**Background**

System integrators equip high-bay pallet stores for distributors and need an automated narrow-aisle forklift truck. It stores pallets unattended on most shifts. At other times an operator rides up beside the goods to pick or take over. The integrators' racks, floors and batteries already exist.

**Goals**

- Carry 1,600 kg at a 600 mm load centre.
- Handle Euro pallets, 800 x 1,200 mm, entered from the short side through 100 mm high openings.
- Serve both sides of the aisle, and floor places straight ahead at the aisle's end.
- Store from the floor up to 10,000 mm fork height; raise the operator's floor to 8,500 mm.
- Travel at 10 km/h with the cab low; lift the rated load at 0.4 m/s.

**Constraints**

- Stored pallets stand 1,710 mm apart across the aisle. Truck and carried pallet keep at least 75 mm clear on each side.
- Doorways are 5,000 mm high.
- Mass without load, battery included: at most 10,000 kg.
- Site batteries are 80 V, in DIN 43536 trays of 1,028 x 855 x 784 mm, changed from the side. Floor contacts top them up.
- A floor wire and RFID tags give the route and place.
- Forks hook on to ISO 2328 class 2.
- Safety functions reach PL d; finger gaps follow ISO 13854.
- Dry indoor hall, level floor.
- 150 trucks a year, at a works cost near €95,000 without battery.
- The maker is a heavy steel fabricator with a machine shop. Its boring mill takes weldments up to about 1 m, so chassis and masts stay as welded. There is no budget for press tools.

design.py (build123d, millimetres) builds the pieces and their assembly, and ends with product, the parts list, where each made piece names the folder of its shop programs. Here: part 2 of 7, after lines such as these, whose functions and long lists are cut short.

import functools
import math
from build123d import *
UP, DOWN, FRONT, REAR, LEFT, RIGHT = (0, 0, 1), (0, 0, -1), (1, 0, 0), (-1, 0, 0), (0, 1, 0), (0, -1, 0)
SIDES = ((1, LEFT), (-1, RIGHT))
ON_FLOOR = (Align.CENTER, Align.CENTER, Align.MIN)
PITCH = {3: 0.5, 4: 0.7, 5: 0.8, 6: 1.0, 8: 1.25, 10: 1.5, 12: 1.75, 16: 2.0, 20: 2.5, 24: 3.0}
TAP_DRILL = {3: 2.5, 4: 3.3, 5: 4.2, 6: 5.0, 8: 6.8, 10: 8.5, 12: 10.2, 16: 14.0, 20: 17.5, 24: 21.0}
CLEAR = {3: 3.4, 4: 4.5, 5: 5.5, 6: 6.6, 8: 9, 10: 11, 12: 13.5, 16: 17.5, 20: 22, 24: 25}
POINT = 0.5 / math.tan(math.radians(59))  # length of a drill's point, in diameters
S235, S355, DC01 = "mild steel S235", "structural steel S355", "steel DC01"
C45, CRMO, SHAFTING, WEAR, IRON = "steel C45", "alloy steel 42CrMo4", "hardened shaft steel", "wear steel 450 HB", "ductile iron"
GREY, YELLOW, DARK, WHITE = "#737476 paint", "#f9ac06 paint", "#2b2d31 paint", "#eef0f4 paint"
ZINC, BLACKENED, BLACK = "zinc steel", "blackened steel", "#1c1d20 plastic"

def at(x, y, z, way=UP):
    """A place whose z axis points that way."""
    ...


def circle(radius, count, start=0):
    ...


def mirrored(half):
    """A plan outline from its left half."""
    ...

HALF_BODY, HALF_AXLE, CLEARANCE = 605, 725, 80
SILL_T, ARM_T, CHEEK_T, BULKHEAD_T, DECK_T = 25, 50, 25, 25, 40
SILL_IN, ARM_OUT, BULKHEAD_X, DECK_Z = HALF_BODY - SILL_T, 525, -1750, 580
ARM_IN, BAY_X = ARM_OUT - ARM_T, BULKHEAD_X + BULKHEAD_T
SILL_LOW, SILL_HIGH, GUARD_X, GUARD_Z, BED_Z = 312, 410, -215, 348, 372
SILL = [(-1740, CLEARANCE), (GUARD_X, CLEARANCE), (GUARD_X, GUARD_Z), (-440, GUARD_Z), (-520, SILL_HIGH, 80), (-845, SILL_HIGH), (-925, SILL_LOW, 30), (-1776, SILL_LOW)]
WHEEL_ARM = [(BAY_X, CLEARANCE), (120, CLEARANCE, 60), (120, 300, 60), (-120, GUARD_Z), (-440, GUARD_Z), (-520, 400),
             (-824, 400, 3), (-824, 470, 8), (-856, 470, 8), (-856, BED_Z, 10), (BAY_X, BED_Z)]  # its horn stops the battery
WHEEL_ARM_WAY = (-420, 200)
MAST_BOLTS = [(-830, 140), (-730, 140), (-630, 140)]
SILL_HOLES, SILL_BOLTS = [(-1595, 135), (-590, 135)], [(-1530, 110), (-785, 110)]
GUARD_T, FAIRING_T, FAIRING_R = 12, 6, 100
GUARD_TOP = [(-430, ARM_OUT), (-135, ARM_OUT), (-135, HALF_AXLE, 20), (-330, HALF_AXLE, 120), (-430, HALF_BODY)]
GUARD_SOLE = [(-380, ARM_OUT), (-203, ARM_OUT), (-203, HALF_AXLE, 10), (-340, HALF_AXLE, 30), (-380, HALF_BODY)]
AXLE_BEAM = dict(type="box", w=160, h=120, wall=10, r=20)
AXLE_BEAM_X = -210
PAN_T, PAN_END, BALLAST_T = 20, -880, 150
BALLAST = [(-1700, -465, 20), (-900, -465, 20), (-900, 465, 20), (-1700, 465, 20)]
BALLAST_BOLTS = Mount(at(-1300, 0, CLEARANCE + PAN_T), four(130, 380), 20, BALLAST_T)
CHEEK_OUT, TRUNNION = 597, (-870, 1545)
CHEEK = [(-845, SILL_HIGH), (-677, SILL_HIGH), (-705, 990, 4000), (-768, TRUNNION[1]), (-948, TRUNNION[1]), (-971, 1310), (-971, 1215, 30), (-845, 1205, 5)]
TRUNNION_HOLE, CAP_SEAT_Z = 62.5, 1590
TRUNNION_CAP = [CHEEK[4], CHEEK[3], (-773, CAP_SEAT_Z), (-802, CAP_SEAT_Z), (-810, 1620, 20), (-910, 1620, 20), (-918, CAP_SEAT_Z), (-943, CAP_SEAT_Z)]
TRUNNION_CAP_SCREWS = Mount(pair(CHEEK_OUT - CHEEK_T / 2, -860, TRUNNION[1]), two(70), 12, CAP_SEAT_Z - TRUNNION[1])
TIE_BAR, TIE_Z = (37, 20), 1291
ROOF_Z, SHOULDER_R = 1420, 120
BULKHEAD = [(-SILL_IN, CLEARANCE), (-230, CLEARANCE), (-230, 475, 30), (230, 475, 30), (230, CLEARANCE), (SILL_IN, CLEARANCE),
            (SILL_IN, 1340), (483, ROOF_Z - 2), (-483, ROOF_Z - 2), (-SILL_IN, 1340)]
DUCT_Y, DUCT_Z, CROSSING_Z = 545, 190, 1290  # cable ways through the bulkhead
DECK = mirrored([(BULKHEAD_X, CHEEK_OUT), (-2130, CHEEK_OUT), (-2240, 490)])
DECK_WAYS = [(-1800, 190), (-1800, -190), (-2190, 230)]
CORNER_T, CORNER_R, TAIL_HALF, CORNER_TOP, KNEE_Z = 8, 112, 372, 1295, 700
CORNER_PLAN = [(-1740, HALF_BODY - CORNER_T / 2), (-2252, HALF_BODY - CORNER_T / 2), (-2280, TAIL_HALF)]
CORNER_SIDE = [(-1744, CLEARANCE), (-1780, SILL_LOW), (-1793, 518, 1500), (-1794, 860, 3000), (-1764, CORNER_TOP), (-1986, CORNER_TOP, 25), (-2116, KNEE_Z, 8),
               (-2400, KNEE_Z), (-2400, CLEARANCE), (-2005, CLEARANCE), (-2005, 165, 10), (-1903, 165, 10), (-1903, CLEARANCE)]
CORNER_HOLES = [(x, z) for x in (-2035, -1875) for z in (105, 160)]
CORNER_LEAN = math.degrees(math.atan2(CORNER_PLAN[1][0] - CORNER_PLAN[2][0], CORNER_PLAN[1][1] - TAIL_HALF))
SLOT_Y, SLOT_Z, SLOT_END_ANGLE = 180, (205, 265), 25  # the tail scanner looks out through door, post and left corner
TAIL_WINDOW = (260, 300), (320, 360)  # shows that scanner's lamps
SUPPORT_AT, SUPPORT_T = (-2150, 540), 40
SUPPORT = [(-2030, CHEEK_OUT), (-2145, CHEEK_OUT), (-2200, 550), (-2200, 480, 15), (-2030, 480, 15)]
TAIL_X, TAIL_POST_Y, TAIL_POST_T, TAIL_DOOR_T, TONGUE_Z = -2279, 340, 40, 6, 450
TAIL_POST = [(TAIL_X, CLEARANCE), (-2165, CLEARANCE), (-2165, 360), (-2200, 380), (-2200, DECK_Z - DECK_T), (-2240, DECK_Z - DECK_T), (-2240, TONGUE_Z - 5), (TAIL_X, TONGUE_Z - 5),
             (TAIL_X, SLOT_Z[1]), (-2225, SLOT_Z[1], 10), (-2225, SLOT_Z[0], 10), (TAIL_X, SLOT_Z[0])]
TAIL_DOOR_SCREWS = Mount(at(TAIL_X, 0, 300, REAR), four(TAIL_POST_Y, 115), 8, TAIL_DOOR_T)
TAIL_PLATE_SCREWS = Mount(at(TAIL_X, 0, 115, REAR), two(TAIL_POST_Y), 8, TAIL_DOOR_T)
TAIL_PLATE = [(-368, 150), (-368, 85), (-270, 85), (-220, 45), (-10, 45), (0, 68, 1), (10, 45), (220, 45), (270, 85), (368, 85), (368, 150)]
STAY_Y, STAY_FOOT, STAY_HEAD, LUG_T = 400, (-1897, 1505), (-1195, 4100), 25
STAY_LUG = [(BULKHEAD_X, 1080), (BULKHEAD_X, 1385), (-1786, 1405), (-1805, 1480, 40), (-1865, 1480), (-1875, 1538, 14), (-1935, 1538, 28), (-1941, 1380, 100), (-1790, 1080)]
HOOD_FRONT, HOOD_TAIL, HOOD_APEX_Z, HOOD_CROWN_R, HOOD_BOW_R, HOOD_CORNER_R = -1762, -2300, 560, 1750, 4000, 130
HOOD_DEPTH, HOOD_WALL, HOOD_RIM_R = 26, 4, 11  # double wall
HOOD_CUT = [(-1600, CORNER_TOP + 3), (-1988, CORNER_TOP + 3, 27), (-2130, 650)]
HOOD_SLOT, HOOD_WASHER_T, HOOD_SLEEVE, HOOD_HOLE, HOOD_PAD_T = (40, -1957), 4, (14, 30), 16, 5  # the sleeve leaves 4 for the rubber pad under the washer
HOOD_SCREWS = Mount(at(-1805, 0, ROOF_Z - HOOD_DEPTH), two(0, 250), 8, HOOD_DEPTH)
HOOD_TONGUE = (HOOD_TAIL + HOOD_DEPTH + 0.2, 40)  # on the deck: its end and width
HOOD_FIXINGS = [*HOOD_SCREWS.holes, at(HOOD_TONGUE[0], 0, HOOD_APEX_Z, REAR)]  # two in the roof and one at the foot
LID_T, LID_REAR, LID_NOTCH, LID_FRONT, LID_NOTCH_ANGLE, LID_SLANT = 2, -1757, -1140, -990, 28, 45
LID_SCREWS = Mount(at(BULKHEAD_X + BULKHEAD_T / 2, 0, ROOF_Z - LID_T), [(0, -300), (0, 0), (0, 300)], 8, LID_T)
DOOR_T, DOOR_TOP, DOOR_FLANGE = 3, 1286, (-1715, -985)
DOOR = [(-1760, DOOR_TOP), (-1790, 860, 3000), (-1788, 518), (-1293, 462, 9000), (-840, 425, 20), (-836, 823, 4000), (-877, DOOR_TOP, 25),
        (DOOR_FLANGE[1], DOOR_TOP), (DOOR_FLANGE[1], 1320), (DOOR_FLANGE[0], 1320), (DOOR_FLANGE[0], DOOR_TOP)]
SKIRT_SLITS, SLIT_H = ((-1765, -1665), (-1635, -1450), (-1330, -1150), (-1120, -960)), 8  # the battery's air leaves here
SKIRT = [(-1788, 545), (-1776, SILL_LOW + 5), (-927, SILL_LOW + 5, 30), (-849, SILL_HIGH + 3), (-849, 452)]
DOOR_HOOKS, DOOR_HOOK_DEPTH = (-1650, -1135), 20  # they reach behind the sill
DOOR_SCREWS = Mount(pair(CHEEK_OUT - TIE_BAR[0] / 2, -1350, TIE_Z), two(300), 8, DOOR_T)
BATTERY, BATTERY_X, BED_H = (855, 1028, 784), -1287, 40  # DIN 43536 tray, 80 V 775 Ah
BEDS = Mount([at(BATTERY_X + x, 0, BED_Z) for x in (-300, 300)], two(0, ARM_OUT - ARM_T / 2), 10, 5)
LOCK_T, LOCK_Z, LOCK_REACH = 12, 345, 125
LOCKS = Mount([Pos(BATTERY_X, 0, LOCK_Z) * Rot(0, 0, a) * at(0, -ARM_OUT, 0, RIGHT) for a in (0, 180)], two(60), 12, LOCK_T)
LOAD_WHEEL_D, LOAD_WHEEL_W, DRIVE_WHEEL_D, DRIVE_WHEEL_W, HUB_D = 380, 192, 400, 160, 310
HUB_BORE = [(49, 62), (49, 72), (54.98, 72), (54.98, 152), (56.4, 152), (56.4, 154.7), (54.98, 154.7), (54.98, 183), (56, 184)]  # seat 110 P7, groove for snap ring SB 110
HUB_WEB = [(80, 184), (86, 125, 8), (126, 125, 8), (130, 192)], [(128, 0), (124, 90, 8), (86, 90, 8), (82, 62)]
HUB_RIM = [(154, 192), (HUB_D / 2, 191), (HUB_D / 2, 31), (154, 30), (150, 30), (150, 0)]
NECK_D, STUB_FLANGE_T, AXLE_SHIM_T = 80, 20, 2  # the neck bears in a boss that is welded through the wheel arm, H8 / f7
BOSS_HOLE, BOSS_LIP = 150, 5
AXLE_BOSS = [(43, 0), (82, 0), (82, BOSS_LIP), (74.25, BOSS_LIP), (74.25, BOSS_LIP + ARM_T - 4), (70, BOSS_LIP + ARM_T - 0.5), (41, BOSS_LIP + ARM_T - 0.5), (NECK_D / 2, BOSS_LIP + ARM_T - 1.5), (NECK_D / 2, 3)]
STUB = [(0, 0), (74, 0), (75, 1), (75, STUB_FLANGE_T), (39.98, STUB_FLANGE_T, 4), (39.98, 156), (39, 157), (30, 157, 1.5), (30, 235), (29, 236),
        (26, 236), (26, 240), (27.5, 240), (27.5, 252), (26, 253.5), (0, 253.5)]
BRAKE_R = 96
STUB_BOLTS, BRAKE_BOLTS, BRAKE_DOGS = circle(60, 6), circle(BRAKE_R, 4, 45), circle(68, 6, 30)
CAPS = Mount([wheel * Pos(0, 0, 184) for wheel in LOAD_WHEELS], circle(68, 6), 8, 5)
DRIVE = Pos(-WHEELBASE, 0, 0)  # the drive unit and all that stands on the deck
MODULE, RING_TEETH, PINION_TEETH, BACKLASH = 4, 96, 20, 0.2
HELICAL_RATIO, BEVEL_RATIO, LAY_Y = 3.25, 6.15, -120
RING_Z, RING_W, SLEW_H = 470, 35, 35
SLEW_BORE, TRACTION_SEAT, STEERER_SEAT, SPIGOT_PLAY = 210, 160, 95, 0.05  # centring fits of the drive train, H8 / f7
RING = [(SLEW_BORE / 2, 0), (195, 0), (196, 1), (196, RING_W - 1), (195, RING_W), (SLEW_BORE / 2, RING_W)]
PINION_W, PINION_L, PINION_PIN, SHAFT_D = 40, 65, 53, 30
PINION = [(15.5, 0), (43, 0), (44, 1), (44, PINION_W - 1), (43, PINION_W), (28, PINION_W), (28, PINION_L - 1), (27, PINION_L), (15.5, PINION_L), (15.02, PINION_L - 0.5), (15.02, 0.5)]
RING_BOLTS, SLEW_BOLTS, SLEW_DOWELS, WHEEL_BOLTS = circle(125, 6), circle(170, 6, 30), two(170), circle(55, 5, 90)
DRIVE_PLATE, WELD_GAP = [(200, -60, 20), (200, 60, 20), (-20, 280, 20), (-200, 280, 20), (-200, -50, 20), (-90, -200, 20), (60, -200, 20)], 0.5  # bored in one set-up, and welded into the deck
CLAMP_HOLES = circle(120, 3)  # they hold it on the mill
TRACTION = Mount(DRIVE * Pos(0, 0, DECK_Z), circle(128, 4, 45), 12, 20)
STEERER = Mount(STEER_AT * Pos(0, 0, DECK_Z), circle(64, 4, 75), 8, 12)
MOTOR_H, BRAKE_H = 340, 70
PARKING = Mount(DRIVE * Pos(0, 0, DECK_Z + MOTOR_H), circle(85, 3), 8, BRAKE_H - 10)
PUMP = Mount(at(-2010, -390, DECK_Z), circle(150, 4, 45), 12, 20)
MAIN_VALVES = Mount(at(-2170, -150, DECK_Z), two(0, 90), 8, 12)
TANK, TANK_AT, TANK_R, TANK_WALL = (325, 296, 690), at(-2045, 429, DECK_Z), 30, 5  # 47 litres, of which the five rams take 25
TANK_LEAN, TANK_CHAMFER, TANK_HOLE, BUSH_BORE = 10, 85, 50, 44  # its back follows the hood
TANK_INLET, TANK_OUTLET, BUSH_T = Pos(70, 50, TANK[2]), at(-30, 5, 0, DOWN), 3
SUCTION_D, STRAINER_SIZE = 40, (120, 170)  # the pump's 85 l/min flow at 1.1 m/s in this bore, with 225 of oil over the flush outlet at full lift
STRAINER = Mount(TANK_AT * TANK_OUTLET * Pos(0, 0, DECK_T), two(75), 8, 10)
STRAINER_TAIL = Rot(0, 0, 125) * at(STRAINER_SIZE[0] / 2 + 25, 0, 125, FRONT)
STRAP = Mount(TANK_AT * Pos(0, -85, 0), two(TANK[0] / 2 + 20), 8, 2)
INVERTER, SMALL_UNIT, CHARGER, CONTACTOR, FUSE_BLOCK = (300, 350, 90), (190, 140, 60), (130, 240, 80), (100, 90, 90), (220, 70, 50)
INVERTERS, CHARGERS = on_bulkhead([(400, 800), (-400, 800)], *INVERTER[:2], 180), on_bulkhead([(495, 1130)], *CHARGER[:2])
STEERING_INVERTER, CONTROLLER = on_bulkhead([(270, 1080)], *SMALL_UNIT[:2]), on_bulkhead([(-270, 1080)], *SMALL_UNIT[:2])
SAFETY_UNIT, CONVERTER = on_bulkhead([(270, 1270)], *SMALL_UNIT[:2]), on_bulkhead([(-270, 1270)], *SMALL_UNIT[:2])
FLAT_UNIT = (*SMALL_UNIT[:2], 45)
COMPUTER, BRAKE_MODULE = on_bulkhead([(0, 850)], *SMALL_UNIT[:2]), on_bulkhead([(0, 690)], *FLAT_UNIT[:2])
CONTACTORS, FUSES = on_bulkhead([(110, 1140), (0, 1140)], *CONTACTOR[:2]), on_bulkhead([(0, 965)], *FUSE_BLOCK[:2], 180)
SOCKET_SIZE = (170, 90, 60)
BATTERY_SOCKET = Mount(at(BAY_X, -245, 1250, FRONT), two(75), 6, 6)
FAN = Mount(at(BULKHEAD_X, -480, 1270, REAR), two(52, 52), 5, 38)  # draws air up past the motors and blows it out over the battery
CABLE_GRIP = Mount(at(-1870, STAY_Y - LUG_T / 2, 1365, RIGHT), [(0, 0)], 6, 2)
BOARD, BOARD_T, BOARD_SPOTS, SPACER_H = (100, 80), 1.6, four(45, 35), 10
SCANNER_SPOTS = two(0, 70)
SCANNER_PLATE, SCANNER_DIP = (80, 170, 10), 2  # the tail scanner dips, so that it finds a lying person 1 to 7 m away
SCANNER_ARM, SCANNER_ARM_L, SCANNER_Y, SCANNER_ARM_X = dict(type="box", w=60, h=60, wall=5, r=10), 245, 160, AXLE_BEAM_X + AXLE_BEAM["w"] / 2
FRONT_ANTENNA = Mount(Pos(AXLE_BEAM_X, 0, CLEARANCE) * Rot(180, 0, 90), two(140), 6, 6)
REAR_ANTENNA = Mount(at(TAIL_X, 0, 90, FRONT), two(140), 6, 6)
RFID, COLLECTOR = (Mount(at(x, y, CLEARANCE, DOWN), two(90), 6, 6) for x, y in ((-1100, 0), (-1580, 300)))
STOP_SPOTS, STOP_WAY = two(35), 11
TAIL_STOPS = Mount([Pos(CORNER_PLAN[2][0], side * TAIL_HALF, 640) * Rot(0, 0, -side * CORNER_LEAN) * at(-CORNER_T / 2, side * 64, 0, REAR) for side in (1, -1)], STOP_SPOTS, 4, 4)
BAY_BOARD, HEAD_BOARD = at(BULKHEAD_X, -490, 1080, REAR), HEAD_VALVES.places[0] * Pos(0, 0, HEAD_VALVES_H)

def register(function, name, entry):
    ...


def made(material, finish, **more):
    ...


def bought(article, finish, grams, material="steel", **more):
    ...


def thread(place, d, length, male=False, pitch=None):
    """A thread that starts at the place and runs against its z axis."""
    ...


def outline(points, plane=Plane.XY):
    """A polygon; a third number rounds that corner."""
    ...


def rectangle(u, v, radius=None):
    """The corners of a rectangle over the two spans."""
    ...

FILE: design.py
def folded(points, thickness, radius, plane=Plane.XY):
    """The section of a sheet whose middle follows the points, bent with that inner radius."""
    with BuildSketch(plane) as sketch:
        with BuildLine() as middle:
            Polyline(points)
            fillet([middle.vertices().sort_by_distance((*p, 0))[0] for p in points[1:-1]], radius + thickness / 2)
        one, other = (middle.wire().offset_2d(thickness / 2, side=side, closed=False) for side in (Side.LEFT, Side.RIGHT))
        ends = [Edge.make_line(end, min(other @ 0, other @ 1, key=lambda p: (p - end).length)) for end in (one @ 0, one @ 1)]
        make_face([*one.edges(), *other.edges(), *ends])
    return Sketch([f if f.normal_at().dot(plane.z_dir) > 0 else -f for f in sketch.sketch.faces()])


def stock(section):
    """The section of a rolled channel, or of a round or rectangular tube."""
    w, h, wall = section.get("w"), section.get("h"), section["wall"]
    with BuildSketch() as sketch:
        if section["type"] == "tube":
            Circle(section["d"] / 2)
            Circle(section["d"] / 2 - wall, mode=Mode.SUBTRACT)
        elif section["type"] == "box":
            RectangleRounded(w, h, section["r"])
            RectangleRounded(w - 2 * wall, h - 2 * wall, section["r"] - wall, mode=Mode.SUBTRACT)
        else:
            Rectangle(w, h, align=(Align.CENTER, Align.MIN))
            with Locations((0, wall)):
                Rectangle(w - 2 * wall, h, align=(Align.CENTER, Align.MIN), mode=Mode.SUBTRACT)
    return sketch.sketch


def teeth(count, module=MODULE):
    """Involute teeth at 20 degrees, the first on the x axis, with the hob's root corners."""
    pitch_r = module * count / 2
    base_r, tip_r, root_r = pitch_r * math.cos(math.radians(20)), pitch_r + module, pitch_r - 1.25 * module
    involute = lambda r: math.tan(angle := math.acos(min(1, base_r / r))) - angle
    half = lambda r: math.degrees((math.pi * module / 2 - BACKLASH) / (2 * pitch_r) + involute(pitch_r) - involute(r))
    spot = lambda r, angle: circle(r, 1, angle)[0]
    foot_r = root_r + 0.3 * module
    flank, corner = [foot_r + (tip_r - foot_r) * k / 5 for k in range(6)], half(foot_r) + math.degrees(4.8 * module / count / root_r)
    with BuildSketch() as sketch:
        with BuildLine():
            for middle in (360 * k / count for k in range(count)):
                for side in (-1, 1):
                    Spline([spot(r, middle + side * half(r)) for r in flank])
                    Line(spot(foot_r, middle + side * half(foot_r)), spot(root_r, middle + side * corner))
                ThreePointArc(*(spot(tip_r, middle + side * half(tip_r)) for side in (-1, 0, 1)))
                ThreePointArc(spot(root_r, middle + corner), spot(root_r, middle + 180 / count), spot(root_r, middle + 360 / count - corner))
        make_face()
    return sketch.sketch


def lathe(profile, mode=Mode.ADD, place=Location()):
    """Revolves an (r, z) profile about the z axis of the place."""
    add(Solid.revolve(outline(profile, Plane.XZ).face(), 360, Axis.Z).moved(place), mode=mode)


def block(x, y, z, mode=Mode.ADD):
    """A box over three spans."""
    with Locations((sum(x) / 2, sum(y) / 2, sum(z) / 2)):
        Box(abs(x[1] - x[0]), abs(y[1] - y[0]), abs(z[1] - z[0]), mode=mode)


def pegs(places, d, height, mode=Mode.ADD):
    with Locations(*places):
        Cylinder(d / 2, height, align=ON_FLOOR, mode=mode)


def holes(places, d, depth=5000):
    """Through holes; depth limits them to the near wall."""
    with Locations(*places):
        Hole(d / 2, depth)


def blind_threads(places, d, depth):
    core, end = TAP_DRILL[d] / 2, depth + 3 * PITCH[d]
    for place in places:
        lathe([(0, 1), (d / 2, 1), (d / 2, -depth), (core, -depth), (core, -end), (0, -end - 2 * core * POINT)], Mode.SUBTRACT, place)


def sunk_holes(places, d):
    """Holes for ISO 10642 countersunk screws."""
    with Locations(*places):
        CounterSinkHole(CLEAR[d] / 2, 1.12 * d, counter_sink_angle=90)


def foot(mount, w, h):
    """The foot of a bought unit, with its screw holes."""
    extrude(outline(rectangle((-w / 2, w / 2), (-h / 2, h / 2), 4)), mount.foot)
    holes(mount.spots, CLEAR[mount.thread])


def case(w, h, low, high, radius=5):
    extrude(outline(rectangle((-w / 2, w / 2), (-h / 2, h / 2), radius), Plane.XY.offset(low)), high - low)


def side_holes(spots, d):
    holes([at(x, 0, z, RIGHT) for x, z in spots], d)


# ================================================================ standard parts
# Screws are of class 10.9 and bolts of 8.8; those without a lock nut are set with thread locker.

HEXAGON = {6: (10, 4, 5.2), 8: (13, 5.3, 6.8), 10: (16, 6.4, 8.4), 12: (18, 7.5, 10.8), 16: (24, 10, 14.8), 20: (30, 12.5, 18), 24: (36, 15, 21.5)}  # across flats, head, nut
SOCKET = {3: (5.5, 2.5), 4: (7, 3), 5: (8.5, 4), 6: (10, 5), 8: (13, 6), 10: (16, 8), 12: (18, 10), 16: (24, 14), 20: (30, 17)}  # head, key
BUTTON = {5: (9.5, 2.75, 3), 6: (10.5, 3.3, 4), 8: (14, 4.4, 5)}  # head, height, key
WASHER = {10: (10.5, 20, 2), 12: (13, 24, 2.5), 16: (17, 30, 3)}  # bore, outside, height


def hexagon(flats, low, high, mode=Mode.ADD):
    corners = circle(flats / math.sqrt(3), 6)
    extrude(outline(corners, Plane.XY.offset(low)), high - low, mode=mode)


def shank(d, length, top=0):
    lathe([(0, top), (d / 2, top), (d / 2, 0.6 - length), (d / 2 - 0.6, -length), (0, -length)])


def standard(name, norm, finish=ZINC):
    """A family of standard parts, one piece for each size."""
    def family(function):
        @functools.cache
        def size(*sizes):
            label = "M" * (norm != "ISO2338") + "x".join(map(str, sizes))
            return register(lambda: function(*sizes), f"{name} {label}", {"bought": f"{norm} {label}", "finish": finish})
        return size
    return family


@standard("Bolt", "ISO4017")
def bolt(d, length):
    with BuildPart() as part:
        hexagon(HEXAGON[d][0], 0, HEXAGON[d][1])
        shank(d, length)
    return part.part


@standard("Screw", "ISO4762")
def screw(d, length):
    with BuildPart() as part:
        pegs([Location()], SOCKET[d][0], d)
        hexagon(SOCKET[d][1], 0.45 * d, d, Mode.SUBTRACT)
        shank(d, length)
    return part.part


def button_head(d, length):
    head, height, key = BUTTON[d]
    with BuildPart() as part:
        lathe([(0, 0), (head / 2, 0), (head / 2, 0.15 * height), (0.4 * head, 0.65 * height), (0.24 * head, height), (0, height)])
        hexagon(key * 0.98, 0.4 * height, height, Mode.SUBTRACT)
        shank(d, length)
    return part.part


button, black_button = standard("Button screw", "ISO7380")(button_head), standard("Black button screw", "ISO7380", BLACKENED)(button_head)


@standard("Sunk screw", "ISO10642")
def sunk(d, length):
    with BuildPart() as part:
        lathe([(0, 0), (1.12 * d, 0), (d / 2, -0.62 * d), (d / 2, 1 - length), (d / 2 - 1, -length), (0, -length)])
        hexagon(0.6 * d, -0.4 * d, 0, Mode.SUBTRACT)
    return part.part


@standard("Nut", "ISO4032")
def nut(d):
    with BuildPart() as part:
        hexagon(HEXAGON[d][0], 0, HEXAGON[d][2])
        Hole(d / 2)
    return part.part


@standard("Lock nut", "ISO7040")
def lock_nut(d):
    flats, _, height = HEXAGON[d]
    with BuildPart() as part:
        hexagon(flats, 0, height)
        pegs([Location()], 0.95 * flats, height + 0.3 * d)
        Hole(d / 2)
    return part.part


@standard("Thin nut", "ISO4035")
def thin_nut(d, pitch):
    with BuildPart() as part:
        hexagon(HEXAGON[d][0], 0, d / 2)
        Hole(d / 2)
    return part.part


@standard("Washer", "ISO7089")
def washer(d):
    bore, outside, height = WASHER[d]
    with BuildPart() as part:
        lathe(rectangle((bore / 2, outside / 2), (0, height)))
    return part.part


@standard("Stud", "ROD")
def stud(d, length):
    with BuildPart() as part:
        shank(d, length)
    return part.part


@standard("Set screw", "ISO4026")
def set_screw(d, length):
    with BuildPart() as part:
        shank(d, length)
        hexagon(d / 2, -d / 2, 0, Mode.SUBTRACT)
    return part.part


@standard("Cross pin", "ISO2338")
def cross_pin(d, length):
    with BuildPart() as part:
        lathe([(0, 0), (0.4 * d, 0), (d / 2, 0.1 * d), (d / 2, length - 0.1 * d), (0.4 * d, length), (0, length)])
    return part.part


# ================================================================ chassis


@made(S355, GREY)
def make_bulkhead():
    with BuildPart() as part:
        extrude(outline(BULKHEAD, Plane.YZ.offset(BULKHEAD_X)), BULKHEAD_T)
        holes([at(BULKHEAD_X, y, DUCT_Z, REAR) for y in (-DUCT_Y, DUCT_Y)], 40)
        extrude(outline(rectangle((-140, 140), (CROSSING_Z - 35, CROSSING_Z + 35), 30), Plane.YZ.offset(BULKHEAD_X)), BULKHEAD_T, mode=Mode.SUBTRACT)
        for mount in (INVERTERS, CHARGERS, STEERING_INVERTER, CONTROLLER, SAFETY_UNIT, CONVERTER, COMPUTER, BRAKE_MODULE, CONTACTORS, FUSES, BATTERY_SOCKET):
            blind_threads(mount.holes, 6, 14)
        blind_threads([BAY_BOARD * Pos(*spot) for spot in BOARD_SPOTS], 3, 8)
        blind_threads(LID_SCREWS.holes, 8, 18)
        blind_threads(FAN.holes, 5, 10)
        holes(FAN.places, 110)
    return part.part


@made(S355, GREY)
def make_wheel_arm():
    axle = LOAD_WHEEL_D / 2
    with BuildPart() as part:
        extrude(outline(WHEEL_ARM, Plane.XZ), ARM_T / 2, both=True)
        side_holes([(0, axle)], BOSS_HOLE)
        side_holes([(x, axle + z) for x, z in BRAKE_BOLTS], CLEAR[10])
        side_holes(MAST_BOLTS, CLEAR[20])
        side_holes([(BATTERY_X + x, LOCK_Z) for x, _ in LOCKS.spots], 12)
        side_holes([WHEEL_ARM_WAY], 62)
        side_holes([(0, axle + BRAKE_R)], 13)
        blind_threads([Pos(place.position.X, 0, BED_Z) for place in BEDS.places], 10, 20)
    return part.part


@made(S355, GREY)
def make_axle_boss():
    with BuildPart() as part:
        lathe(AXLE_BOSS)
        blind_threads([at(*spot, 0, DOWN) for spot in STUB_BOLTS], 16, 34)
    return part.part


@made(S355, GREY)
def make_floor_pan():
    with BuildPart() as part:
        extrude(outline(rectangle((BAY_X, PAN_END), (-ARM_IN, ARM_IN)), Plane.XY.offset(CLEARANCE)), PAN_T)
        holes(BALLAST_BOLTS.holes, 20)
        holes([*RFID.holes, *COLLECTOR.holes], 6)
    return part.part


@made(S355, GREY)
def make_axle_beam():
    with BuildPart() as part:
        extrude(Plane((AXLE_BEAM_X, 0, CLEARANCE + AXLE_BEAM["h"] / 2), x_dir=FRONT, z_dir=RIGHT) * stock(AXLE_BEAM), ARM_IN, both=True)
        holes(FRONT_ANTENNA.holes, 6, 15)
    return part.part


@made(S355, GREY)
def make_scanner_plate():
    with BuildPart() as part:
        extrude(outline(rectangle(*((-size / 2, size / 2) for size in SCANNER_PLATE[:2]), 8)), -SCANNER_PLATE[2])
        holes(SCANNER_SPOTS, 6)
    return part.part


@made(S355, GREY)
def make_scanner_arm():
    with BuildPart() as part:
        extrude(stock(SCANNER_ARM), SCANNER_ARM_L)
    return part.part


@made(S355, GREY)
def make_sill():
    with BuildPart() as part:
        extrude(outline(SILL, Plane.XZ), SILL_T / 2, both=True)
        side_holes(MAST_BOLTS, 50)
        side_holes(SILL_HOLES, 15)
        side_holes(SILL_BOLTS, 16)
    return part.part


@made(S355, GREY)
def make_sill_cover():
    with BuildPart() as part:
        extrude(outline(rectangle((-820, -545), (ARM_IN, SILL_IN))), 5, both=True)
        holes([(-590, 550)], 36)
    return part.part


@made(S355, GREY)
def make_guard_top():
    with BuildPart() as part:
        extrude(outline(GUARD_TOP), GUARD_T / 2, both=True)
    return part.part


@made(S355, GREY)
def make_guard_sole():
    with BuildPart() as part:
        extrude(outline(GUARD_SOLE), GUARD_T / 2, both=True)
    return part.part


@made(S355, GREY)
def make_guard_end():
    with BuildPart() as part:
        extrude(outline(rectangle((ARM_OUT, HALF_AXLE - 4), (CLEARANCE, GUARD_Z)), Plane.YZ.offset(GUARD_X)), GUARD_T)
    return part.part


@made(S235, GREY)
def make_guard_fairing():
    """Blends the sill into the wheel guard."""
    x, y = GUARD_X - FAIRING_T / 2, HALF_BODY + FAIRING_T / 2
    with BuildPart() as part:
        extrude(folded([(x - 125, y), (x, y), (x, HALF_AXLE - 4)], FAIRING_T, FAIRING_R), (GUARD_Z - CLEARANCE) / 2, both=True)
    return part.part


@made(S355, GREY)
def make_cheek():
    with BuildPart() as part:
        extrude(outline(CHEEK, Plane.XZ), CHEEK_T / 2, both=True)
        side_holes([TRUNNION], TRUNNION_HOLE)
        blind_threads([Pos(hole.position.X, 0, TRUNNION[1]) for hole in TRUNNION_CAP_SCREWS.holes[:2]], 12, 28)
    return part.part


@made(S355, GREY)
def make_trunnion_cap():
    with BuildPart() as part:
        extrude(outline(TRUNNION_CAP, Plane.XZ), CHEEK_T / 2, both=True)
        side_holes([TRUNNION], TRUNNION_HOLE)
        holes([(hole.position.X, 0) for hole in TRUNNION_CAP_SCREWS.holes[:2]], CLEAR[12])
    return part.part


@made(S355, GREY)
def make_tie_bar():
    with BuildPart() as part:
        extrude(outline(rectangle((BAY_X, CHEEK[5][0]), (-TIE_BAR[0] / 2, TIE_BAR[0] / 2)), Plane.XY.offset(TIE_Z - TIE_BAR[1])), TIE_BAR[1])
        holes([(hole.position.X, 0) for hole in DOOR_SCREWS.holes[:2]], 8)
    return part.part


@made(S355, GREY)
def make_deck():
    with BuildPart() as part:
        extrude(outline(DECK, Plane.XY.offset(DECK_Z - DECK_T)), DECK_T)
        extrude(DRIVE * Pos(-WELD_GAP, 0) * offset(outline(DRIVE_PLATE), WELD_GAP, mode=Mode.PRIVATE), DECK_Z, dir=UP, mode=Mode.SUBTRACT)  # the drive plate lies against one edge
        block((HOOD_TONGUE[0], DECK[2][0]), (-HOOD_TONGUE[1] / 2, HOOD_TONGUE[1] / 2), (DECK_Z - DECK_T, DECK_Z))
        blind_threads(HOOD_FIXINGS[2:], 8, 18)
        holes(PUMP.places, 190)
        holes(DECK_WAYS, 50)
        holes([*MAIN_VALVES.places, TANK_AT * TANK_OUTLET], 80)
        for mount in (PUMP, MAIN_VALVES, STRAP, STRAINER):
            blind_threads(mount.holes, mount.thread, 24)
    return part.part


@made(S355, GREY)
def make_drive_plate():
    with BuildPart() as part:
        extrude(DRIVE * outline(DRIVE_PLATE, Plane.XY.offset(DECK_Z - DECK_T)), DECK_T)
        holes(TRACTION.places, TRACTION_SEAT)
        holes(STEERER.places, STEERER_SEAT)
        holes([DRIVE * Pos(*spot) for spot in SLEW_BOLTS], CLEAR[12])
        holes([DRIVE * Pos(*spot) for spot in SLEW_DOWELS], 10)
        holes([DRIVE * Pos(*spot) for spot in CLAMP_HOLES], 7)
        for mount in (TRACTION, STEERER):
            blind_threads(mount.holes, mount.thread, 24)
    return part.part


@made(S355, GREY)
def make_tail_post():
    with BuildPart() as part:
        extrude(outline(TAIL_POST, Plane.XZ), TAIL_POST_T / 2, both=True)
        blind_threads([at(TAIL_X, 0, z, REAR) for z in {round(hole.position.Z) for hole in TAIL_DOOR_SCREWS.holes + TAIL_PLATE_SCREWS.holes}], 8, 18)
    return part.part


def stop_holes(mount, k):
    place = mount.places[k]
    holes([place * Pos(*spot) for spot in mount.spots], mount.thread, 12)
    holes([place], STOP_WAY, 12)


def corner(side):
    radius = CORNER_R + CORNER_T / 2
    centre = Vector(CORNER_PLAN[1][0] + radius * math.tan(math.radians(45 - CORNER_LEAN / 2)), CORNER_PLAN[1][1] - radius)
    slot = [(centre.X, 300), tuple(centre)[:2], tuple(centre + circle(200, 1, 180 - SLOT_END_ANGLE)[0])[:2], (-2400, 300)]
    with BuildPart() as part:
        extrude(folded([(x, side * y) for x, y in CORNER_PLAN], CORNER_T, CORNER_R), CORNER_TOP)
        extrude(outline(CORNER_SIDE, Plane.XZ), HALF_AXLE, both=True, mode=Mode.INTERSECT)
        side_holes(CORNER_HOLES, 13)
        stop_holes(TAIL_STOPS, side < 0)
        if side > 0:
            extrude(outline(slot, Plane.XY.offset(SLOT_Z[0])), SLOT_Z[1] - SLOT_Z[0], mode=Mode.SUBTRACT)
    return part.part


@made(S235, GREY)
def make_left_corner():
    return corner(1)


@made(S235, GREY)
def make_right_corner():
    return corner(-1)


@made(S355, GREY, threads=[thread(Pos(*SUPPORT_AT, SUPPORT_T / 2), 24, SUPPORT_T)])
def make_support_block():
    with BuildPart() as part:
        extrude(outline(SUPPORT), SUPPORT_T / 2, both=True)
        holes([SUPPORT_AT], 24)
    return part.part


@made(S355, GREY)
def make_stay_lug():
    with BuildPart() as part:
        extrude(outline(STAY_LUG, Plane.XZ), LUG_T / 2, both=True)
        side_holes([STAY_FOOT], CLEAR[24])
        holes(CABLE_GRIP.holes, 6)
    return part.part


@made(S355, GREY)
def make_hood_bracket():
    with BuildPart() as part:
        extrude(outline(mirrored([(BULKHEAD_X, 300), (-1830, 300, 20)]), Plane.XY.offset(ROOF_Z - HOOD_DEPTH)), -10)
        holes(HOOD_SCREWS.holes, 8)
    return part.part


@made(S355, GREY)
def make_tank_stop():
    with BuildPart() as part:
        extrude(outline([(-60, 0), (60, 0), (60, 60, 10), (-60, 60, 10)], Plane.XZ), 5, both=True)
    return part.part


@made(S235, DARK)
def make_ballast():
    with BuildPart() as part:
        extrude(outline(BALLAST, Plane.XY.offset(CLEARANCE + PAN_T)), BALLAST_T)
        holes(BALLAST_BOLTS.holes, CLEAR[20])
    return part.part


# ================================================================ covers and battery


@functools.cache
def hood_form(inset):
    """The hood's outside, or a face that far below it: a crowned and bowed tail between flat sides and roof."""
    bow = Axis((HOOD_TAIL + HOOD_BOW_R, 0, 0), UP)
    with BuildPart() as part:
        with BuildSketch(Plane.XZ) as crown:
            with Locations((HOOD_TAIL + HOOD_CROWN_R, HOOD_APEX_Z)):
                Circle(HOOD_CROWN_R - inset)
            with Locations((-2000, 900)):
                Rectangle(1000, 1400, mode=Mode.INTERSECT)
        revolve(crown.sketch.rotate(bow, -12), bow, 24)
        block((-2400, -1700), (inset - HALF_BODY, HALF_BODY - inset), (300, ROOF_Z - inset), Mode.INTERSECT)
        fillet([e for e in part.edges() if e.center().X < -2150 and abs(e.center().Y) > 500 and 500 < e.center().Z < 1200], HOOD_CORNER_R - inset)
        fillet([e for e in part.edges() if e.center().X < -1710 and e.center().Z > ROOF_Z - inset - 1], SHOULDER_R - inset)
    return part.part


def hood_cuts(grow=0):
    """What lies beyond the hood's rim: the front, the foot, both corners and the slots for the stay lugs."""
    ((front, top), (rear, _, radius), foot_corner), (width, end) = HOOD_CUT, HOOD_SLOT
    shift = grow * math.dist((rear, top), foot_corner) / (top - foot_corner[1])
    slope = (rear - foot_corner[0]) / (top - foot_corner[1])
    grown_cut = [(front, top + grow), (rear - shift + slope * grow, top + grow, radius + grow), (foot_corner[0] - shift, foot_corner[1]), (front, foot_corner[1])]
    with BuildPart() as part:
        block((HOOD_FRONT - grow, -1600), (-800, 800), (200, 1600))
        block((-2500, -1600), (-800, 800), (200, TONGUE_Z + grow))
        for side, way in SIDES:
            inner = side * (TAIL_HALF - 4 - grow)
            extrude(outline(grown_cut, Plane.XZ.offset(-inner)), 420, dir=way)
            extrude(outline(rectangle((inner, side * 790), (200, KNEE_Z + 3 + grow), 10 + grow), Plane.YZ.offset(-2500)), 900)
            slot = rectangle((end - grow, -1700), (side * STAY_Y - width / 2 - grow, side * STAY_Y + width / 2 + grow), 0.4 * width + grow)
            extrude(outline(slot, Plane.XY.offset(1330)), 200)
    return part.part

@functools.cache
def hood_skin(inset):
    with BuildPart() as part:
        add(hood_form(inset))
        add(hood_form(HOOD_DEPTH - inset), mode=Mode.SUBTRACT)
        add(hood_cuts(inset), mode=Mode.SUBTRACT)
        beside = {}
        for face in part.faces():
            for edge in face.edges():
                beside.setdefault(edge, []).append(face.normal_at(edge @ 0.5))
        fillet([edge for edge, normals in beside.items() if normals[0].dot(normals[-1]) < 0.95], HOOD_RIM_R - inset)
    return part.part


@made("HDPE", "#f9ac06 plastic")
def make_hood():
    # Rotation moulded with a double wall and a rounded rim, since a formed hood this deep can't be trimmed
    with BuildPart() as part:
        add(hood_skin(0))
        add(hood_skin(HOOD_WALL), mode=Mode.SUBTRACT)
        holes(HOOD_FIXINGS, HOOD_HOLE, HOOD_SLEEVE[1])
    return part.part


@bought("spacer sleeve 8.4 x 14 x 30", ZINC, 23)
def make_hood_sleeve():
    with BuildPart() as part:
        lathe(rectangle((4.2, HOOD_SLEEVE[0] / 2), (0, HOOD_SLEEVE[1])))
    return part.part


@bought("rubber washer 14 x 40 x 5, EPDM 50 Shore", "black rubber", 7, "rubber EPDM")
def make_hood_pad():
    with BuildPart() as part:
        lathe(rectangle((HOOD_SLEEVE[0] / 2, 20), (0, HOOD_PAD_T)))
    return part.part


@bought("heavy washer 8.4 x 45 x 4", ZINC, 48)
def make_hood_washer():
    with BuildPart() as part:
        lathe(rectangle((4.2, 22.5), (0, HOOD_WASHER_T)))
    return part.part


@made(DC01, YELLOW)
def make_battery_lid():
    half, top, centre = HALF_BODY - LID_T / 2, ROOF_Z - LID_T / 2, (HALF_BODY - SHOULDER_R, ROOF_Z - SHOULDER_R)
    y, z = circle(200, 1, 90 - LID_NOTCH_ANGLE)[0]
    with BuildPart() as part:
        extrude(folded([(-half, CORNER_TOP), (-half, top), (half, top), (half, CORNER_TOP)], LID_T, SHOULDER_R - LID_T, Plane.YZ.offset(LID_REAR)), LID_FRONT - LID_REAR)
        notch = [centre, (centre[0] + y, centre[1] + z), (-centre[0] - y, centre[1] + z), (-centre[0], centre[1])]
        extrude(outline(notch, Plane.YZ.offset(LID_NOTCH)), 200, mode=Mode.SUBTRACT)
        for side in (1, -1):  # the notch runs out over each shoulder
            wedge = [(side * (centre[0] + u), centre[1] + v) for u, v in ((0, 0), *(circle(200, 1, a - LID_NOTCH_ANGLE)[0] for a in (90, 150)))]
            slant = Solid.extrude_linear_with_rotation(outline(wedge, Plane.YZ.offset(LID_NOTCH)).face(), (LID_NOTCH, side * centre[0], centre[1]), (LID_FRONT - LID_NOTCH + 5, 0, 0), -side * LID_SLANT)
            add(slant, mode=Mode.SUBTRACT)
        holes(LID_SCREWS.holes, CLEAR[8])
    return part.part


def door(side):
    y, top = side * (HALF_BODY - DOOR_T / 2), TIE_Z + DOOR_T / 2
    with BuildPart() as part:
        extrude(folded([(y, 400), (y, top), (y - side * 42, top)], DOOR_T, DOOR_T, Plane.YZ.offset(-1800)), 1000)
        extrude(outline(DOOR, Plane.XZ), HALF_AXLE, both=True, mode=Mode.INTERSECT)
        holes(DOOR_SCREWS.holes, CLEAR[8])
    return part.part


@made(DC01, YELLOW)
def make_left_door():
    return door(1)


@made(DC01, YELLOW)
def make_right_door():
    return door(-1)


@made(DC01, GREY)
def make_door_skirt():
    with BuildPart() as part:
        extrude(outline(SKIRT, Plane.XZ), DOOR_T / 2, both=True)
        for span in SKIRT_SLITS:
            extrude(outline(rectangle(span, (SILL_LOW, SKIRT[1][1] + SLIT_H), 3), Plane.XZ), DOOR_T, both=True, mode=Mode.SUBTRACT)
    return part.part


@made(DC01, GREY)
def make_door_hook():
    outside, inside, step = HALF_BODY - 2.5 * DOOR_T, SILL_IN - DOOR_T, SILL_LOW + 12
    with BuildPart() as part:
        extrude(folded([(outside, step + 40), (outside, step), (inside, step), (inside, SILL_LOW - DOOR_HOOK_DEPTH)], DOOR_T, DOOR_T, Plane.YZ), 30, both=True)
    return part.part


@made(S235, GREY)
def make_tail_door():
    plane = Plane.YZ.offset(TAIL_X - TAIL_DOOR_T)
    with BuildPart() as part:
        extrude(outline(rectangle((4 - TAIL_HALF, TAIL_HALF - 4), (152, TONGUE_Z - 4), 5), plane), TAIL_DOOR_T)
        extrude(outline(rectangle((SLOT_Y, 2 * TAIL_HALF), SLOT_Z, 10), plane), TAIL_DOOR_T, mode=Mode.SUBTRACT)
        extrude(outline(rectangle(*TAIL_WINDOW, 4), plane), TAIL_DOOR_T, mode=Mode.SUBTRACT)
        holes(TAIL_DOOR_SCREWS.holes, CLEAR[8])
    return part.part


@made(S235, GREY)
def make_tail_plate():
    with BuildPart() as part:
        extrude(outline(TAIL_PLATE, Plane.YZ.offset(TAIL_X - TAIL_DOOR_T)), TAIL_DOOR_T)
        holes(TAIL_PLATE_SCREWS.holes, CLEAR[8])
        holes(REAR_ANTENNA.holes, 6)
    return part.part


@made(S235, ZINC)
def make_battery_lock():
    with BuildPart() as part:
        extrude(outline([(-90, -25, 10), (90, -25, 10), (90, 25, 20), (30, LOCK_REACH + 30, 15), (-30, LOCK_REACH + 30, 15), (-90, 25, 20)]), LOCK_T)
        holes(LOCKS.spots, CLEAR[12])
        holes([(0, LOCK_REACH)], 16)
    return part.part


@bought("roller bed 1030 mm, seven rollers", ZINC, 9000)
def make_roller_bed():
    with BuildPart() as part:
        foot(BEDS, 80, 2 * ARM_OUT - 20)
        for side in (-1, 1):
            block((side * 34, side * 40), (-480, 480), (5, BED_H - 6))
        pegs([at(-34, y, BED_H - 17, FRONT) for y in range(-450, 451, 150)], 34, 68)
    return part.part


@bought("lead-acid traction battery 80 V 775 Ah, 40 cells in a DIN 43536 tray", DARK, 1863000, "lead")
def make_battery():
    x, y, z = BATTERY
    with BuildPart() as part:
        case(x, y, 0, z, 10)
        block((8 - x / 2, x / 2 - 8), (8 - y / 2, y / 2 - 8), (z - 40, z), Mode.SUBTRACT)
        with Locations((0, 0, z - 40)), GridLocations(104, 200, 8, 5):
            Box(100, 196, 20, align=ON_FLOOR)
        with Locations((0, 0, z - 20)), GridLocations(104, 200, 8, 5):
            Cylinder(15, 18, align=ON_FLOOR)
    return part.part


# ================================================================ load wheels


@made(CRMO, BLACKENED, threads=[thread(Pos(0, 0, STUB[-1][1]), 55, 13.5, True, 2)])
def make_stub_axle():
    with BuildPart() as part:
        lathe(STUB)
        holes(STUB_BOLTS, CLEAR[16])
    return part.part


@made(S235, ZINC)
def make_axle_shim():
    # A pack, made up until the wheel's brake has its gap of 0.3, and drawn as one sheet
    with BuildPart() as part:
        pegs([Location()], 2 * STUB[2][0], AXLE_SHIM_T)
        Hole(NECK_D / 2 + 5)
        holes(STUB_BOLTS, CLEAR[16])
    return part.part


@made(IRON, DARK)
def make_wheel_hub():
    with BuildPart() as part:
        lathe([*HUB_BORE, *HUB_WEB[0], *HUB_RIM, *HUB_WEB[1]])
        blind_threads([Pos(*spot, HUB_BORE[-1][1]) for spot in CAPS.spots], 8, 16)
        blind_threads([at(*spot, HUB_BORE[0][1], DOWN) for spot in BRAKE_DOGS], 8, 14)
    return part.part


@made(S235, "#1d1f23 paint")
def make_hub_cap():
    with BuildPart() as part:
        pegs([Location()], 250, CAPS.foot)
        holes(CAPS.spots, CLEAR[8])
    return part.part


@bought("press-on polyurethane tyre 380 x 192, band 310", "#6f4a42 rubber", 16000, "polyurethane")
def make_load_tyre():
    r, band = LOAD_WHEEL_D / 2, (HUB_D - 0.08) / 2  # the steel band is pressed on 0.5 tight, and drawn as if stretched
    with BuildPart() as part:
        lathe([(band, 0), (r - 6, 0, 6), (r, 10, 10), (r, LOAD_WHEEL_W - 10, 10), (r - 6, LOAD_WHEEL_W, 6), (band, LOAD_WHEEL_W)])
    return part.part


def ring(bore, d, width, lead=0.5):
    with BuildPart() as part:
        lathe([(bore / 2, lead), (bore / 2 + lead, 0), (d / 2 - 0.5, 0), (d / 2, 0.5), (d / 2, width - 0.5), (d / 2 - 0.5, width), (bore / 2 + lead, width), (bore / 2, width - lead)])
    return part.part


WHEEL_BEARING = "sealed double-row taper roller bearing 60 x 110 x 80"


@bought(WHEEL_BEARING, "steel", 1500)
def make_wheel_bearing_cone():
    return ring(60, 84.9, 80, 2)


@bought(WHEEL_BEARING, "steel", 1700)
def make_wheel_bearing_cup():
    return ring(85, 110, 80)


@bought("circlip for bores SB 110 x 2.5", BLACKENED, 26, "spring steel", flexible=True)
def make_wheel_circlip():
    with BuildPart() as part:
        lathe(rectangle((52.4, 56.4), (0, 2.5)))
        block((0, 60), (-8, 8), (0, 4), Mode.SUBTRACT)
    return part.part


@bought("shaft lock nut KMK 11, M55 x 2, with locking insert", BLACKENED, 160, threads=[thread(Pos(0, 0, 14), 55, 14, pitch=2)])
def make_axle_nut():
    with BuildPart() as part:
        add(ring(55, 75, 14))
        with PolarLocations(37.5, 4):
            Box(6, 7, 40, mode=Mode.SUBTRACT)
    return part.part


WHEEL_BRAKE = "spring-applied wheel brake 24 V 60 W, 900 N m"


@bought(WHEEL_BRAKE, ZINC, 14000, threads=[thread(at(*spot, -8, DOWN), 10, 22) for spot in BRAKE_BOLTS])
def make_wheel_brake():
    with BuildPart() as part:
        lathe(rectangle((42, 116), (-8, 52.7)))
        pegs([Pos(*spot, -8) for spot in BRAKE_BOLTS], 10, 22, Mode.SUBTRACT)
    return part.part


@bought(WHEEL_BRAKE, "steel", 2000)
def make_wheel_brake_disc():
    """Floats on six screw heads in the hub."""
    with BuildPart() as part:
        lathe(rectangle((43, 112), (53, HUB_BORE[0][1])))
        holes(BRAKE_DOGS, SOCKET[8][0] + 0.3)
    return part.part


# ================================================================ drive unit, about the steering axis

GEARBOX = "helical and spiral bevel drive gearbox 20:1, sealed, oil filled"
AXLE = at(0, 0, DRIVE_WHEEL_D / 2, RIGHT)
LAY_SHAFT = [(0, 260), (19, 260), (19, 296), (15, 300), (15, 414), (91, 414), (91, 440), (0, 440)]
INPUT_SHAFT = [(0, 414), (28.8, 414), (28.8, 440), (22, 440), (22, 530), (14, 530), (14, 480), (0, 480)]
OUTPUT_SHAFT = [(0, 20), (75, 20), (75, 45), (30, 45), (30, 140), (96, 140), (96, 165), (30, 165), (30, 180), (0, 180)]


def motor_key(low, high, mode=Mode.ADD):
    """Key DIN 6885 8 x 7 on a 28 mm shaft, or its keyway."""
    block((0, 17 if mode == Mode.ADD else 17.3), (-4, 4), (low, high), mode)


def grown(profile, play):
    return [tuple(v)[:2] for v in offset(outline(profile), play, kind=Kind.INTERSECTION, mode=Mode.PRIVATE).face().outer_wire().order_edges() for v in [v @ 0]]


@bought(GEARBOX, DARK, 52000, "cast iron", threads=[thread(Pos(*spot, RING_Z), 12, 24) for spot in RING_BOLTS])
def make_gearbox():
    """Its spigot centres the ring gear and the slewing bearing."""
    r, top = (SLEW_BORE - SPIGOT_PLAY) / 2, RING_Z + RING_W + 10
    with BuildPart() as part:
        lathe([(0, 408), (150, 408), (150, RING_Z), (r, RING_Z), (r, top - 1), (r - 1, top), (0, top)])
        pegs([Pos(0, LAY_Y, 408)], 200, 44)
        extrude(outline([(-115, 85, 100), (115, 85, 100), (90, 420), (-90, 420)], Plane.XZ.offset(86)), 100)
        pegs([AXLE * Pos(0, 0, 47)], 110, 40)
        for profile, place in ((LAY_SHAFT, Pos(0, LAY_Y)), (INPUT_SHAFT[:5] + [(0, 530)], Location()), (OUTPUT_SHAFT, AXLE)):
            lathe([(max(r, 0), z) for r, z in grown(profile, 0.05)], Mode.SUBTRACT, place)
        block((-12, 12), (-40, -20), (414, 440), Mode.SUBTRACT)
        block((-10, 10), (LAY_Y - 15, LAY_Y - 25), (240, 280), Mode.SUBTRACT)
        pegs([Pos(*spot, RING_Z - 24) for spot in RING_BOLTS], 12, 24, Mode.SUBTRACT)
    return part.part


@bought(GEARBOX, "steel", 900)
def make_gearbox_input():
    with BuildPart() as part:
        lathe(INPUT_SHAFT)
        motor_key(480, 530, Mode.SUBTRACT)
    return part.part


@bought(GEARBOX, "steel", 5500)
def make_gearbox_lay_shaft():
    with BuildPart() as part:
        lathe(LAY_SHAFT)
    return part.part


@bought(GEARBOX, "steel", 11000, threads=[thread(AXLE * at(*spot, 20, DOWN), 16, 25) for spot in WHEEL_BOLTS])
def make_gearbox_output():
    with BuildPart() as part:
        lathe(OUTPUT_SHAFT, place=AXLE)
        pegs([AXLE * Pos(*spot, 20) for spot in WHEEL_BOLTS], 16, 25, Mode.SUBTRACT)
    return part.part


@bought("polyurethane drive wheel 400 x 160 on a steel rim, five holes", "#6f4a42 rubber", 38000, "polyurethane")
def make_drive_wheel():
    r, w = DRIVE_WHEEL_D / 2, DRIVE_WHEEL_W / 2
    with BuildPart() as part:
        lathe([(25, 0), (130, 0), (145, -w), (r, -w, 12), (r, w, 12), (145, w), (135, 24), (75.1, 24), (75.1, 20), (25, 20)])
        holes(WHEEL_BOLTS, CLEAR[16])
    return part.part


@made(CRMO, BLACKENED)
def make_ring_gear():
    with BuildPart() as part:
        lathe(RING)
        extrude(teeth(RING_TEETH), RING_W, mode=Mode.INTERSECT)
        holes(RING_BOLTS, CLEAR[12])
    return part.part


@made(CRMO, BLACKENED)
def make_pinion():
    with BuildPart() as part:
        lathe(PINION)
        with BuildSketch():
            Circle(60)
            add(teeth(PINION_TEETH), mode=Mode.SUBTRACT)
        extrude(amount=PINION_W, mode=Mode.SUBTRACT)
        holes([at(0, 0, PINION_PIN, FRONT)], 10)
    return part.part


SLEW = "four-point slewing ball bearing 210 x 372, lip sealed, with centring bore and dowel holes"


@bought(SLEW, "steel", 8500)
def make_slew_inner():
    with BuildPart() as part:
        lathe([(SLEW_BORE / 2, 0), (149.95, 0), (149.95, 12), (154, 16), (149.95, 20), (149.95, SLEW_H - 4), (SLEW_BORE / 2, SLEW_H - 4)])
        with Locations(*[Pos(*spot, SLEW_H - 4) for spot in RING_BOLTS]):
            CounterBoreHole(CLEAR[12] / 2, 10, 13)
    return part.part


@bought(SLEW, "steel", 10000, threads=[thread(Pos(*spot, SLEW_H), 12, SLEW_H - 4) for spot in SLEW_BOLTS])
def make_slew_outer():
    with BuildPart() as part:
        lathe([(150, 4), (186, 4), (186, SLEW_H), (150, SLEW_H), (150, 20.05), (154.1, 16), (150, 11.95)])
        holes(SLEW_BOLTS, 12)
        pegs([Pos(*spot, SLEW_H - 16) for spot in SLEW_DOWELS], 10.02, 16, Mode.SUBTRACT)
    return part.part


def ribs(d, low, high, count):
    with Locations((0, 0, low)), PolarLocations(d / 2, count, start_angle=180 / count):
        Box(16, 5, high - low, align=ON_FLOOR)


def terminal_box(d, z, turn):
    with Locations(Rot(0, 0, turn) * Pos(d / 2, 0, z)):
        Box(50, 110, 80)
    pegs([Rot(0, 0, turn) * at(d / 2 + 25, y, z, FRONT) for y in (-32, 0, 32)], 14, 14)


TRACTION_MOTOR = "synchronous reluctance traction motor 80 V 7.5 kW with encoder bearing, 24 N m rated, 80 N m peak"
ROTOR = [(0, -100), (14, -100), (14, -50), (20, -50), (20, 60), (65, 60), (65, 280), (20, 280), (20, MOTOR_H), (14, MOTOR_H), (14, MOTOR_H + 30), (0, MOTOR_H + 30)]


@bought(TRACTION_MOTOR, "aluminium", 42000, "aluminium", threads=[thread(Pos(*spot, MOTOR_H), 8, 24) for spot in PARKING.spots])
def make_traction_motor():
    r = (TRACTION_SEAT - SPIGOT_PLAY) / 2
    with BuildPart() as part:
        lathe([(0, -8), (r - 1, -8), (r, -7), (r, 0), (145, 0), (145, TRACTION.foot), (104, TRACTION.foot), (104, MOTOR_H), (0, MOTOR_H)])
        ribs(208, 60, MOTOR_H - 40, 20)
        terminal_box(208, 250, 180)
        lathe([(0, -8), (20.05, -8), (20.05, 59.9), (65.5, 59.9), (65.5, 280.1), (20.05, 280.1), (20.05, MOTOR_H), (0, MOTOR_H)], Mode.SUBTRACT)
        holes(TRACTION.spots, CLEAR[12])
        pegs([Pos(*spot, MOTOR_H - 24) for spot in PARKING.spots], 8, 24, Mode.SUBTRACT)
    return part.part


@bought(TRACTION_MOTOR, "steel", 20000)
def make_traction_rotor():
    with BuildPart() as part:
        lathe(ROTOR)
        motor_key(-96, -54)
        motor_key(MOTOR_H + 4, MOTOR_H + 28)
    return part.part


PARKING_BRAKE = "spring-applied parking brake 24 V 65 W, two circuits of 60 N m each, with two-channel speed encoder"


@bought(PARKING_BRAKE, ZINC, 9000)
def make_parking_brake():
    with BuildPart() as part:
        lathe([(24, 0), (98, 0), (98, PARKING.foot), (40, PARKING.foot), (40, BRAKE_H + 25), (0, BRAKE_H + 25), (0, 34), (24, 34), (24, 22.2), (72, 22.2), (72, 9.8), (24, 9.8)])
        holes(PARKING.spots, CLEAR[8])
    return part.part


@bought(PARKING_BRAKE, "steel", 700)
def make_parking_brake_disc():
    with BuildPart() as part:
        lathe([(14, 2), (23, 2), (23, 10), (71, 10), (71, 22), (23, 22), (23, 30), (14, 30)])
        motor_key(2, 30, Mode.SUBTRACT)
    return part.part


STEERING_MOTOR = "steering motor 80 V 0.8 kW with 50:1 gear head, 150 N m rated, 240 N m peak, and two angle sensors"
STEER_PINION_Z = RING_Z + RING_W + 2


@bought(STEERING_MOTOR, "aluminium", 14000, "aluminium")
def make_steering_motor():
    r = (STEERER_SEAT - SPIGOT_PLAY) / 2
    with BuildPart() as part:
        lathe([(0, -60), (30, -60), (30, -10), (r - 1, -10), (r, -9), (r, 0), (75, 0), (75, STEERER.foot), (52, STEERER.foot), (52, 130), (55, 134), (55, 300), (40, 310), (40, 340), (0, 340)])
        pegs([Pos(0, 0, -60)], SHAFT_D + 0.1, 100, Mode.SUBTRACT)
        holes(STEERER.spots, CLEAR[8])
    return part.part


@bought(STEERING_MOTOR, "steel", 1000)
def make_steering_shaft():
    with BuildPart() as part:
        pegs([Pos(0, 0, STEER_PINION_Z - PINION_L - DECK_Z)], SHAFT_D, DECK_Z - STEER_PINION_Z + PINION_L + 39.9)
        holes([at(0, 0, STEER_PINION_Z - PINION_PIN - DECK_Z, FRONT)], 10)
    return part.part


# ================================================================ hydraulics and electrics of the drive bay


@bought("hydraulic power unit: motor 80 V 25 kW S3 with reversible gear pump 32 cm3, 250 bar", DARK, 118000)
def make_pump_unit():
    with BuildPart() as part:
        lathe([(0, -210), (60, -210), (60, -60), (85, -50), (85, 0), (168, 0), (168, PUMP.foot), (122, PUMP.foot), (122, 60), (130, 64), (130, 400), (110, 425), (0, 425)])
        terminal_box(260, 330, 90)
        holes(PUMP.spots, CLEAR[12])
    return part.part


def valve_block(mount, w, h, height, coils):
    foot(mount, w[0], h[0])
    case(w[1], h[1], mount.foot, height, 3)
    pegs(coils, 36, 45)


@bought("lift valve block 250 bar: relief, holding, lowering and hand-lowering valves, 24 V coils, pressure sensor", "aluminium", 9000, "aluminium")
def make_lift_valves():
    with BuildPart() as part:
        valve_block(MAIN_VALVES, (90, 90), (210, 150), 130, [Pos(0, y, 130) for y in (-48, 0, 48)])
    return part.part


def tank_form(inset):
    x, y, z = TANK
    back = Pos(-x / 2, 0) * Rot(0, TANK_LEAN, 0)
    with BuildPart() as part:
        block((-x, x / 2 - inset), (inset - y / 2, y / 2 - inset), (inset, z - inset))
        for face in (back, back * Pos(0, y / 2 - TANK_CHAMFER) * Rot(0, 0, -45)):
            split(bisect_by=Plane(face * at(inset, 0, 0, FRONT)), keep=Keep.TOP)
        fillet(part.edges(), TANK_R - inset)
    return part.part


@made("HDPE", "#d9d6c8 plastic")
def make_oil_tank():
    with BuildPart() as part:
        add(tank_form(0))
        add(tank_form(TANK_WALL), mode=Mode.SUBTRACT)
        holes([TANK_INLET, TANK_OUTLET], TANK_HOLE, 10)
    return part.part


@bought("tank strap, zinc steel band 30 x 2", ZINC, 600)
def make_tank_strap():
    x, z = TANK[0] / 2 + 1.01, TANK[2] + 1
    with BuildPart() as part:
        extrude(folded([(-x, 0), (z * math.tan(math.radians(TANK_LEAN)) - x, z), (x, z), (x, 0)], 2, TANK_R, Plane.XZ), 15, both=True)
        for side in (-1, 1):
            block((side * (x - 1), side * (x + 30)), (-15, 15), (0, 2))
        block((-x - 5, 5 - x), (-15, 15), (-5, 0), Mode.SUBTRACT)
        holes(STRAP.spots, CLEAR[8])
    return part.part


@bought("tank sealing bush 44 x 50, NBR", "black rubber", 15, "rubber NBR")
def make_tank_bush():
    r, bore = TANK_HOLE / 2, BUSH_BORE / 2
    with BuildPart() as part:
        lathe([(bore, -10), (r - 1, -10), (r + 0.8, -TANK_WALL), (r, -TANK_WALL), (r, 0), (r + 5, 0), (r + 5, BUSH_T), (bore, BUSH_T)])
    return part.part


def spigot(length):
    """It squeezes the bush by 15 % and has a barb behind it."""
    r = BUSH_BORE / 2
    return [(0, -length), (r - 1, -length), (r - 1, -14), (r + 1.2, -10), (r + 0.45, -10), (r + 0.45, BUSH_T)]


@bought("tank-top return filter 10 um with filler, breather and push-in down pipe", BLACK, 900, "PA6")
def make_return_filter():
    with BuildPart() as part:
        lathe([*spigot(TANK[2] - 90), (36, BUSH_T), (36, 70), (28, 85), (0, 85)])
    return part.part


@bought("suction strainer 160 um, 700 cm2, 130 l/min, with push-in inlet and 40 mm hose tail", "aluminium", 1900, "aluminium")
def make_suction_strainer():
    """Hangs under the deck, and its inlet reaches up into the tank's floor."""
    (d, height), neck = STRAINER_SIZE, BUSH_BORE / 2 + 0.45
    with BuildPart() as part:
        foot(STRAINER, 170, d)
        lathe([(0, -DECK_T - 10), (neck - 1, -DECK_T - 10), (neck, -DECK_T - 7), (neck, 0), (d / 2, 0), (d / 2, height, 20), (0, height)])
        pegs([Pos(0, 0, -DECK_T - 10)], SUCTION_D, DECK_T + 60, Mode.SUBTRACT)
        pegs([STRAINER_TAIL * Pos(0, 0, -40)], SUCTION_D + 6, 40)
    return part.part


def electronics(mount, size, studs=0, plugs=1, fins=0):
    """A sealed unit on a base plate: power studs along its lower edge, keyed plugs along the upper."""
    w, h, depth = size
    with BuildPart() as part:
        foot(mount, w, h)
        case(w - 40, h - 6, mount.foot, depth - 16)
        if studs:
            with Locations((0, 22 - h / 2, depth - 16)), GridLocations((w - 50) / studs, 0, studs, 1):
                Cylinder(7, 16, align=ON_FLOOR)
        if plugs:
            with Locations((0, h / 2 - 22, depth - 16)), GridLocations((w - 44) / plugs, 0, plugs, 1):
                Box(34, 22, 16, align=ON_FLOOR)
        if fins:
            with Locations((0, 0, depth - 16)), GridLocations((w - 60) / fins, 0, fins, 1):
                Box(4, h - 90, 10, align=ON_FLOOR)
    return part.part


@bought("three-phase inverter 80 V 550 A, CAN", "aluminium", 9500, "aluminium")
def make_inverter():
    return electronics(INVERTERS, INVERTER, 5, 1, 12)


@bought("steering inverter 80 V 60 A, two channels, CAN", "aluminium", 1500, "aluminium")
def make_steering_inverter():
    return electronics(STEERING_INVERTER, SMALL_UNIT, 5)


@bought("two-channel vehicle controller 24 V, CAN", "aluminium", 1200, "aluminium")
def make_vehicle_controller():
    return electronics(CONTROLLER, SMALL_UNIT, 0, 3)


@bought("safety controller 24 V, PL d, with relay outputs for contactors, brake module and valve coils", "#e3c018 plastic", 900, "PC")
def make_safety_controller():
    return electronics(SAFETY_UNIT, SMALL_UNIT, 0, 3)


@bought("two-channel brake module 24 V, PL d, four outputs, with a capacitor store for 6 s", "#e3c018 plastic", 1600, "PC")
def make_brake_module():
    """Drops the brakes in the stages that the height allows, and the rest at standstill, also when the supply fails."""
    return electronics(BRAKE_MODULE, FLAT_UNIT, 0, 2)


@bought("DC converter 80 V to 24 V 40 A, with fused outputs", "aluminium", 2200, "aluminium")
def make_converter():
    return electronics(CONVERTER, SMALL_UNIT, 4, 0, 8)


@bought("fanless automation computer 24 V 30 W with WLAN", DARK, 1800, "aluminium")
def make_computer():
    return electronics(COMPUTER, SMALL_UNIT, 0, 3, 10)


@bought("on-board charger 80 V 50 A", "aluminium", 5000, "aluminium")
def make_charger():
    return electronics(CHARGERS, CHARGER, 2, 2, 5)


@bought("main contactor 80 V 800 A, 24 V coil", BLACK, 1400, "PA6")
def make_contactor():
    return electronics(CONTACTORS, CONTACTOR, 2)


@bought("covered fuse block 80 V with fuses of 500 A, 2 x 63 A and 30 A", BLACK, 900, "PA6")
def make_fuse_block():
    return electronics(FUSES, FUSE_BLOCK, 6, 0)


@bought("battery socket DIN 43589, 80 V 640 A, keyed, with plug", BLACK, 1600, "PA6")
def make_battery_socket():
    return electronics(BATTERY_SOCKET, SOCKET_SIZE, 2, 0)
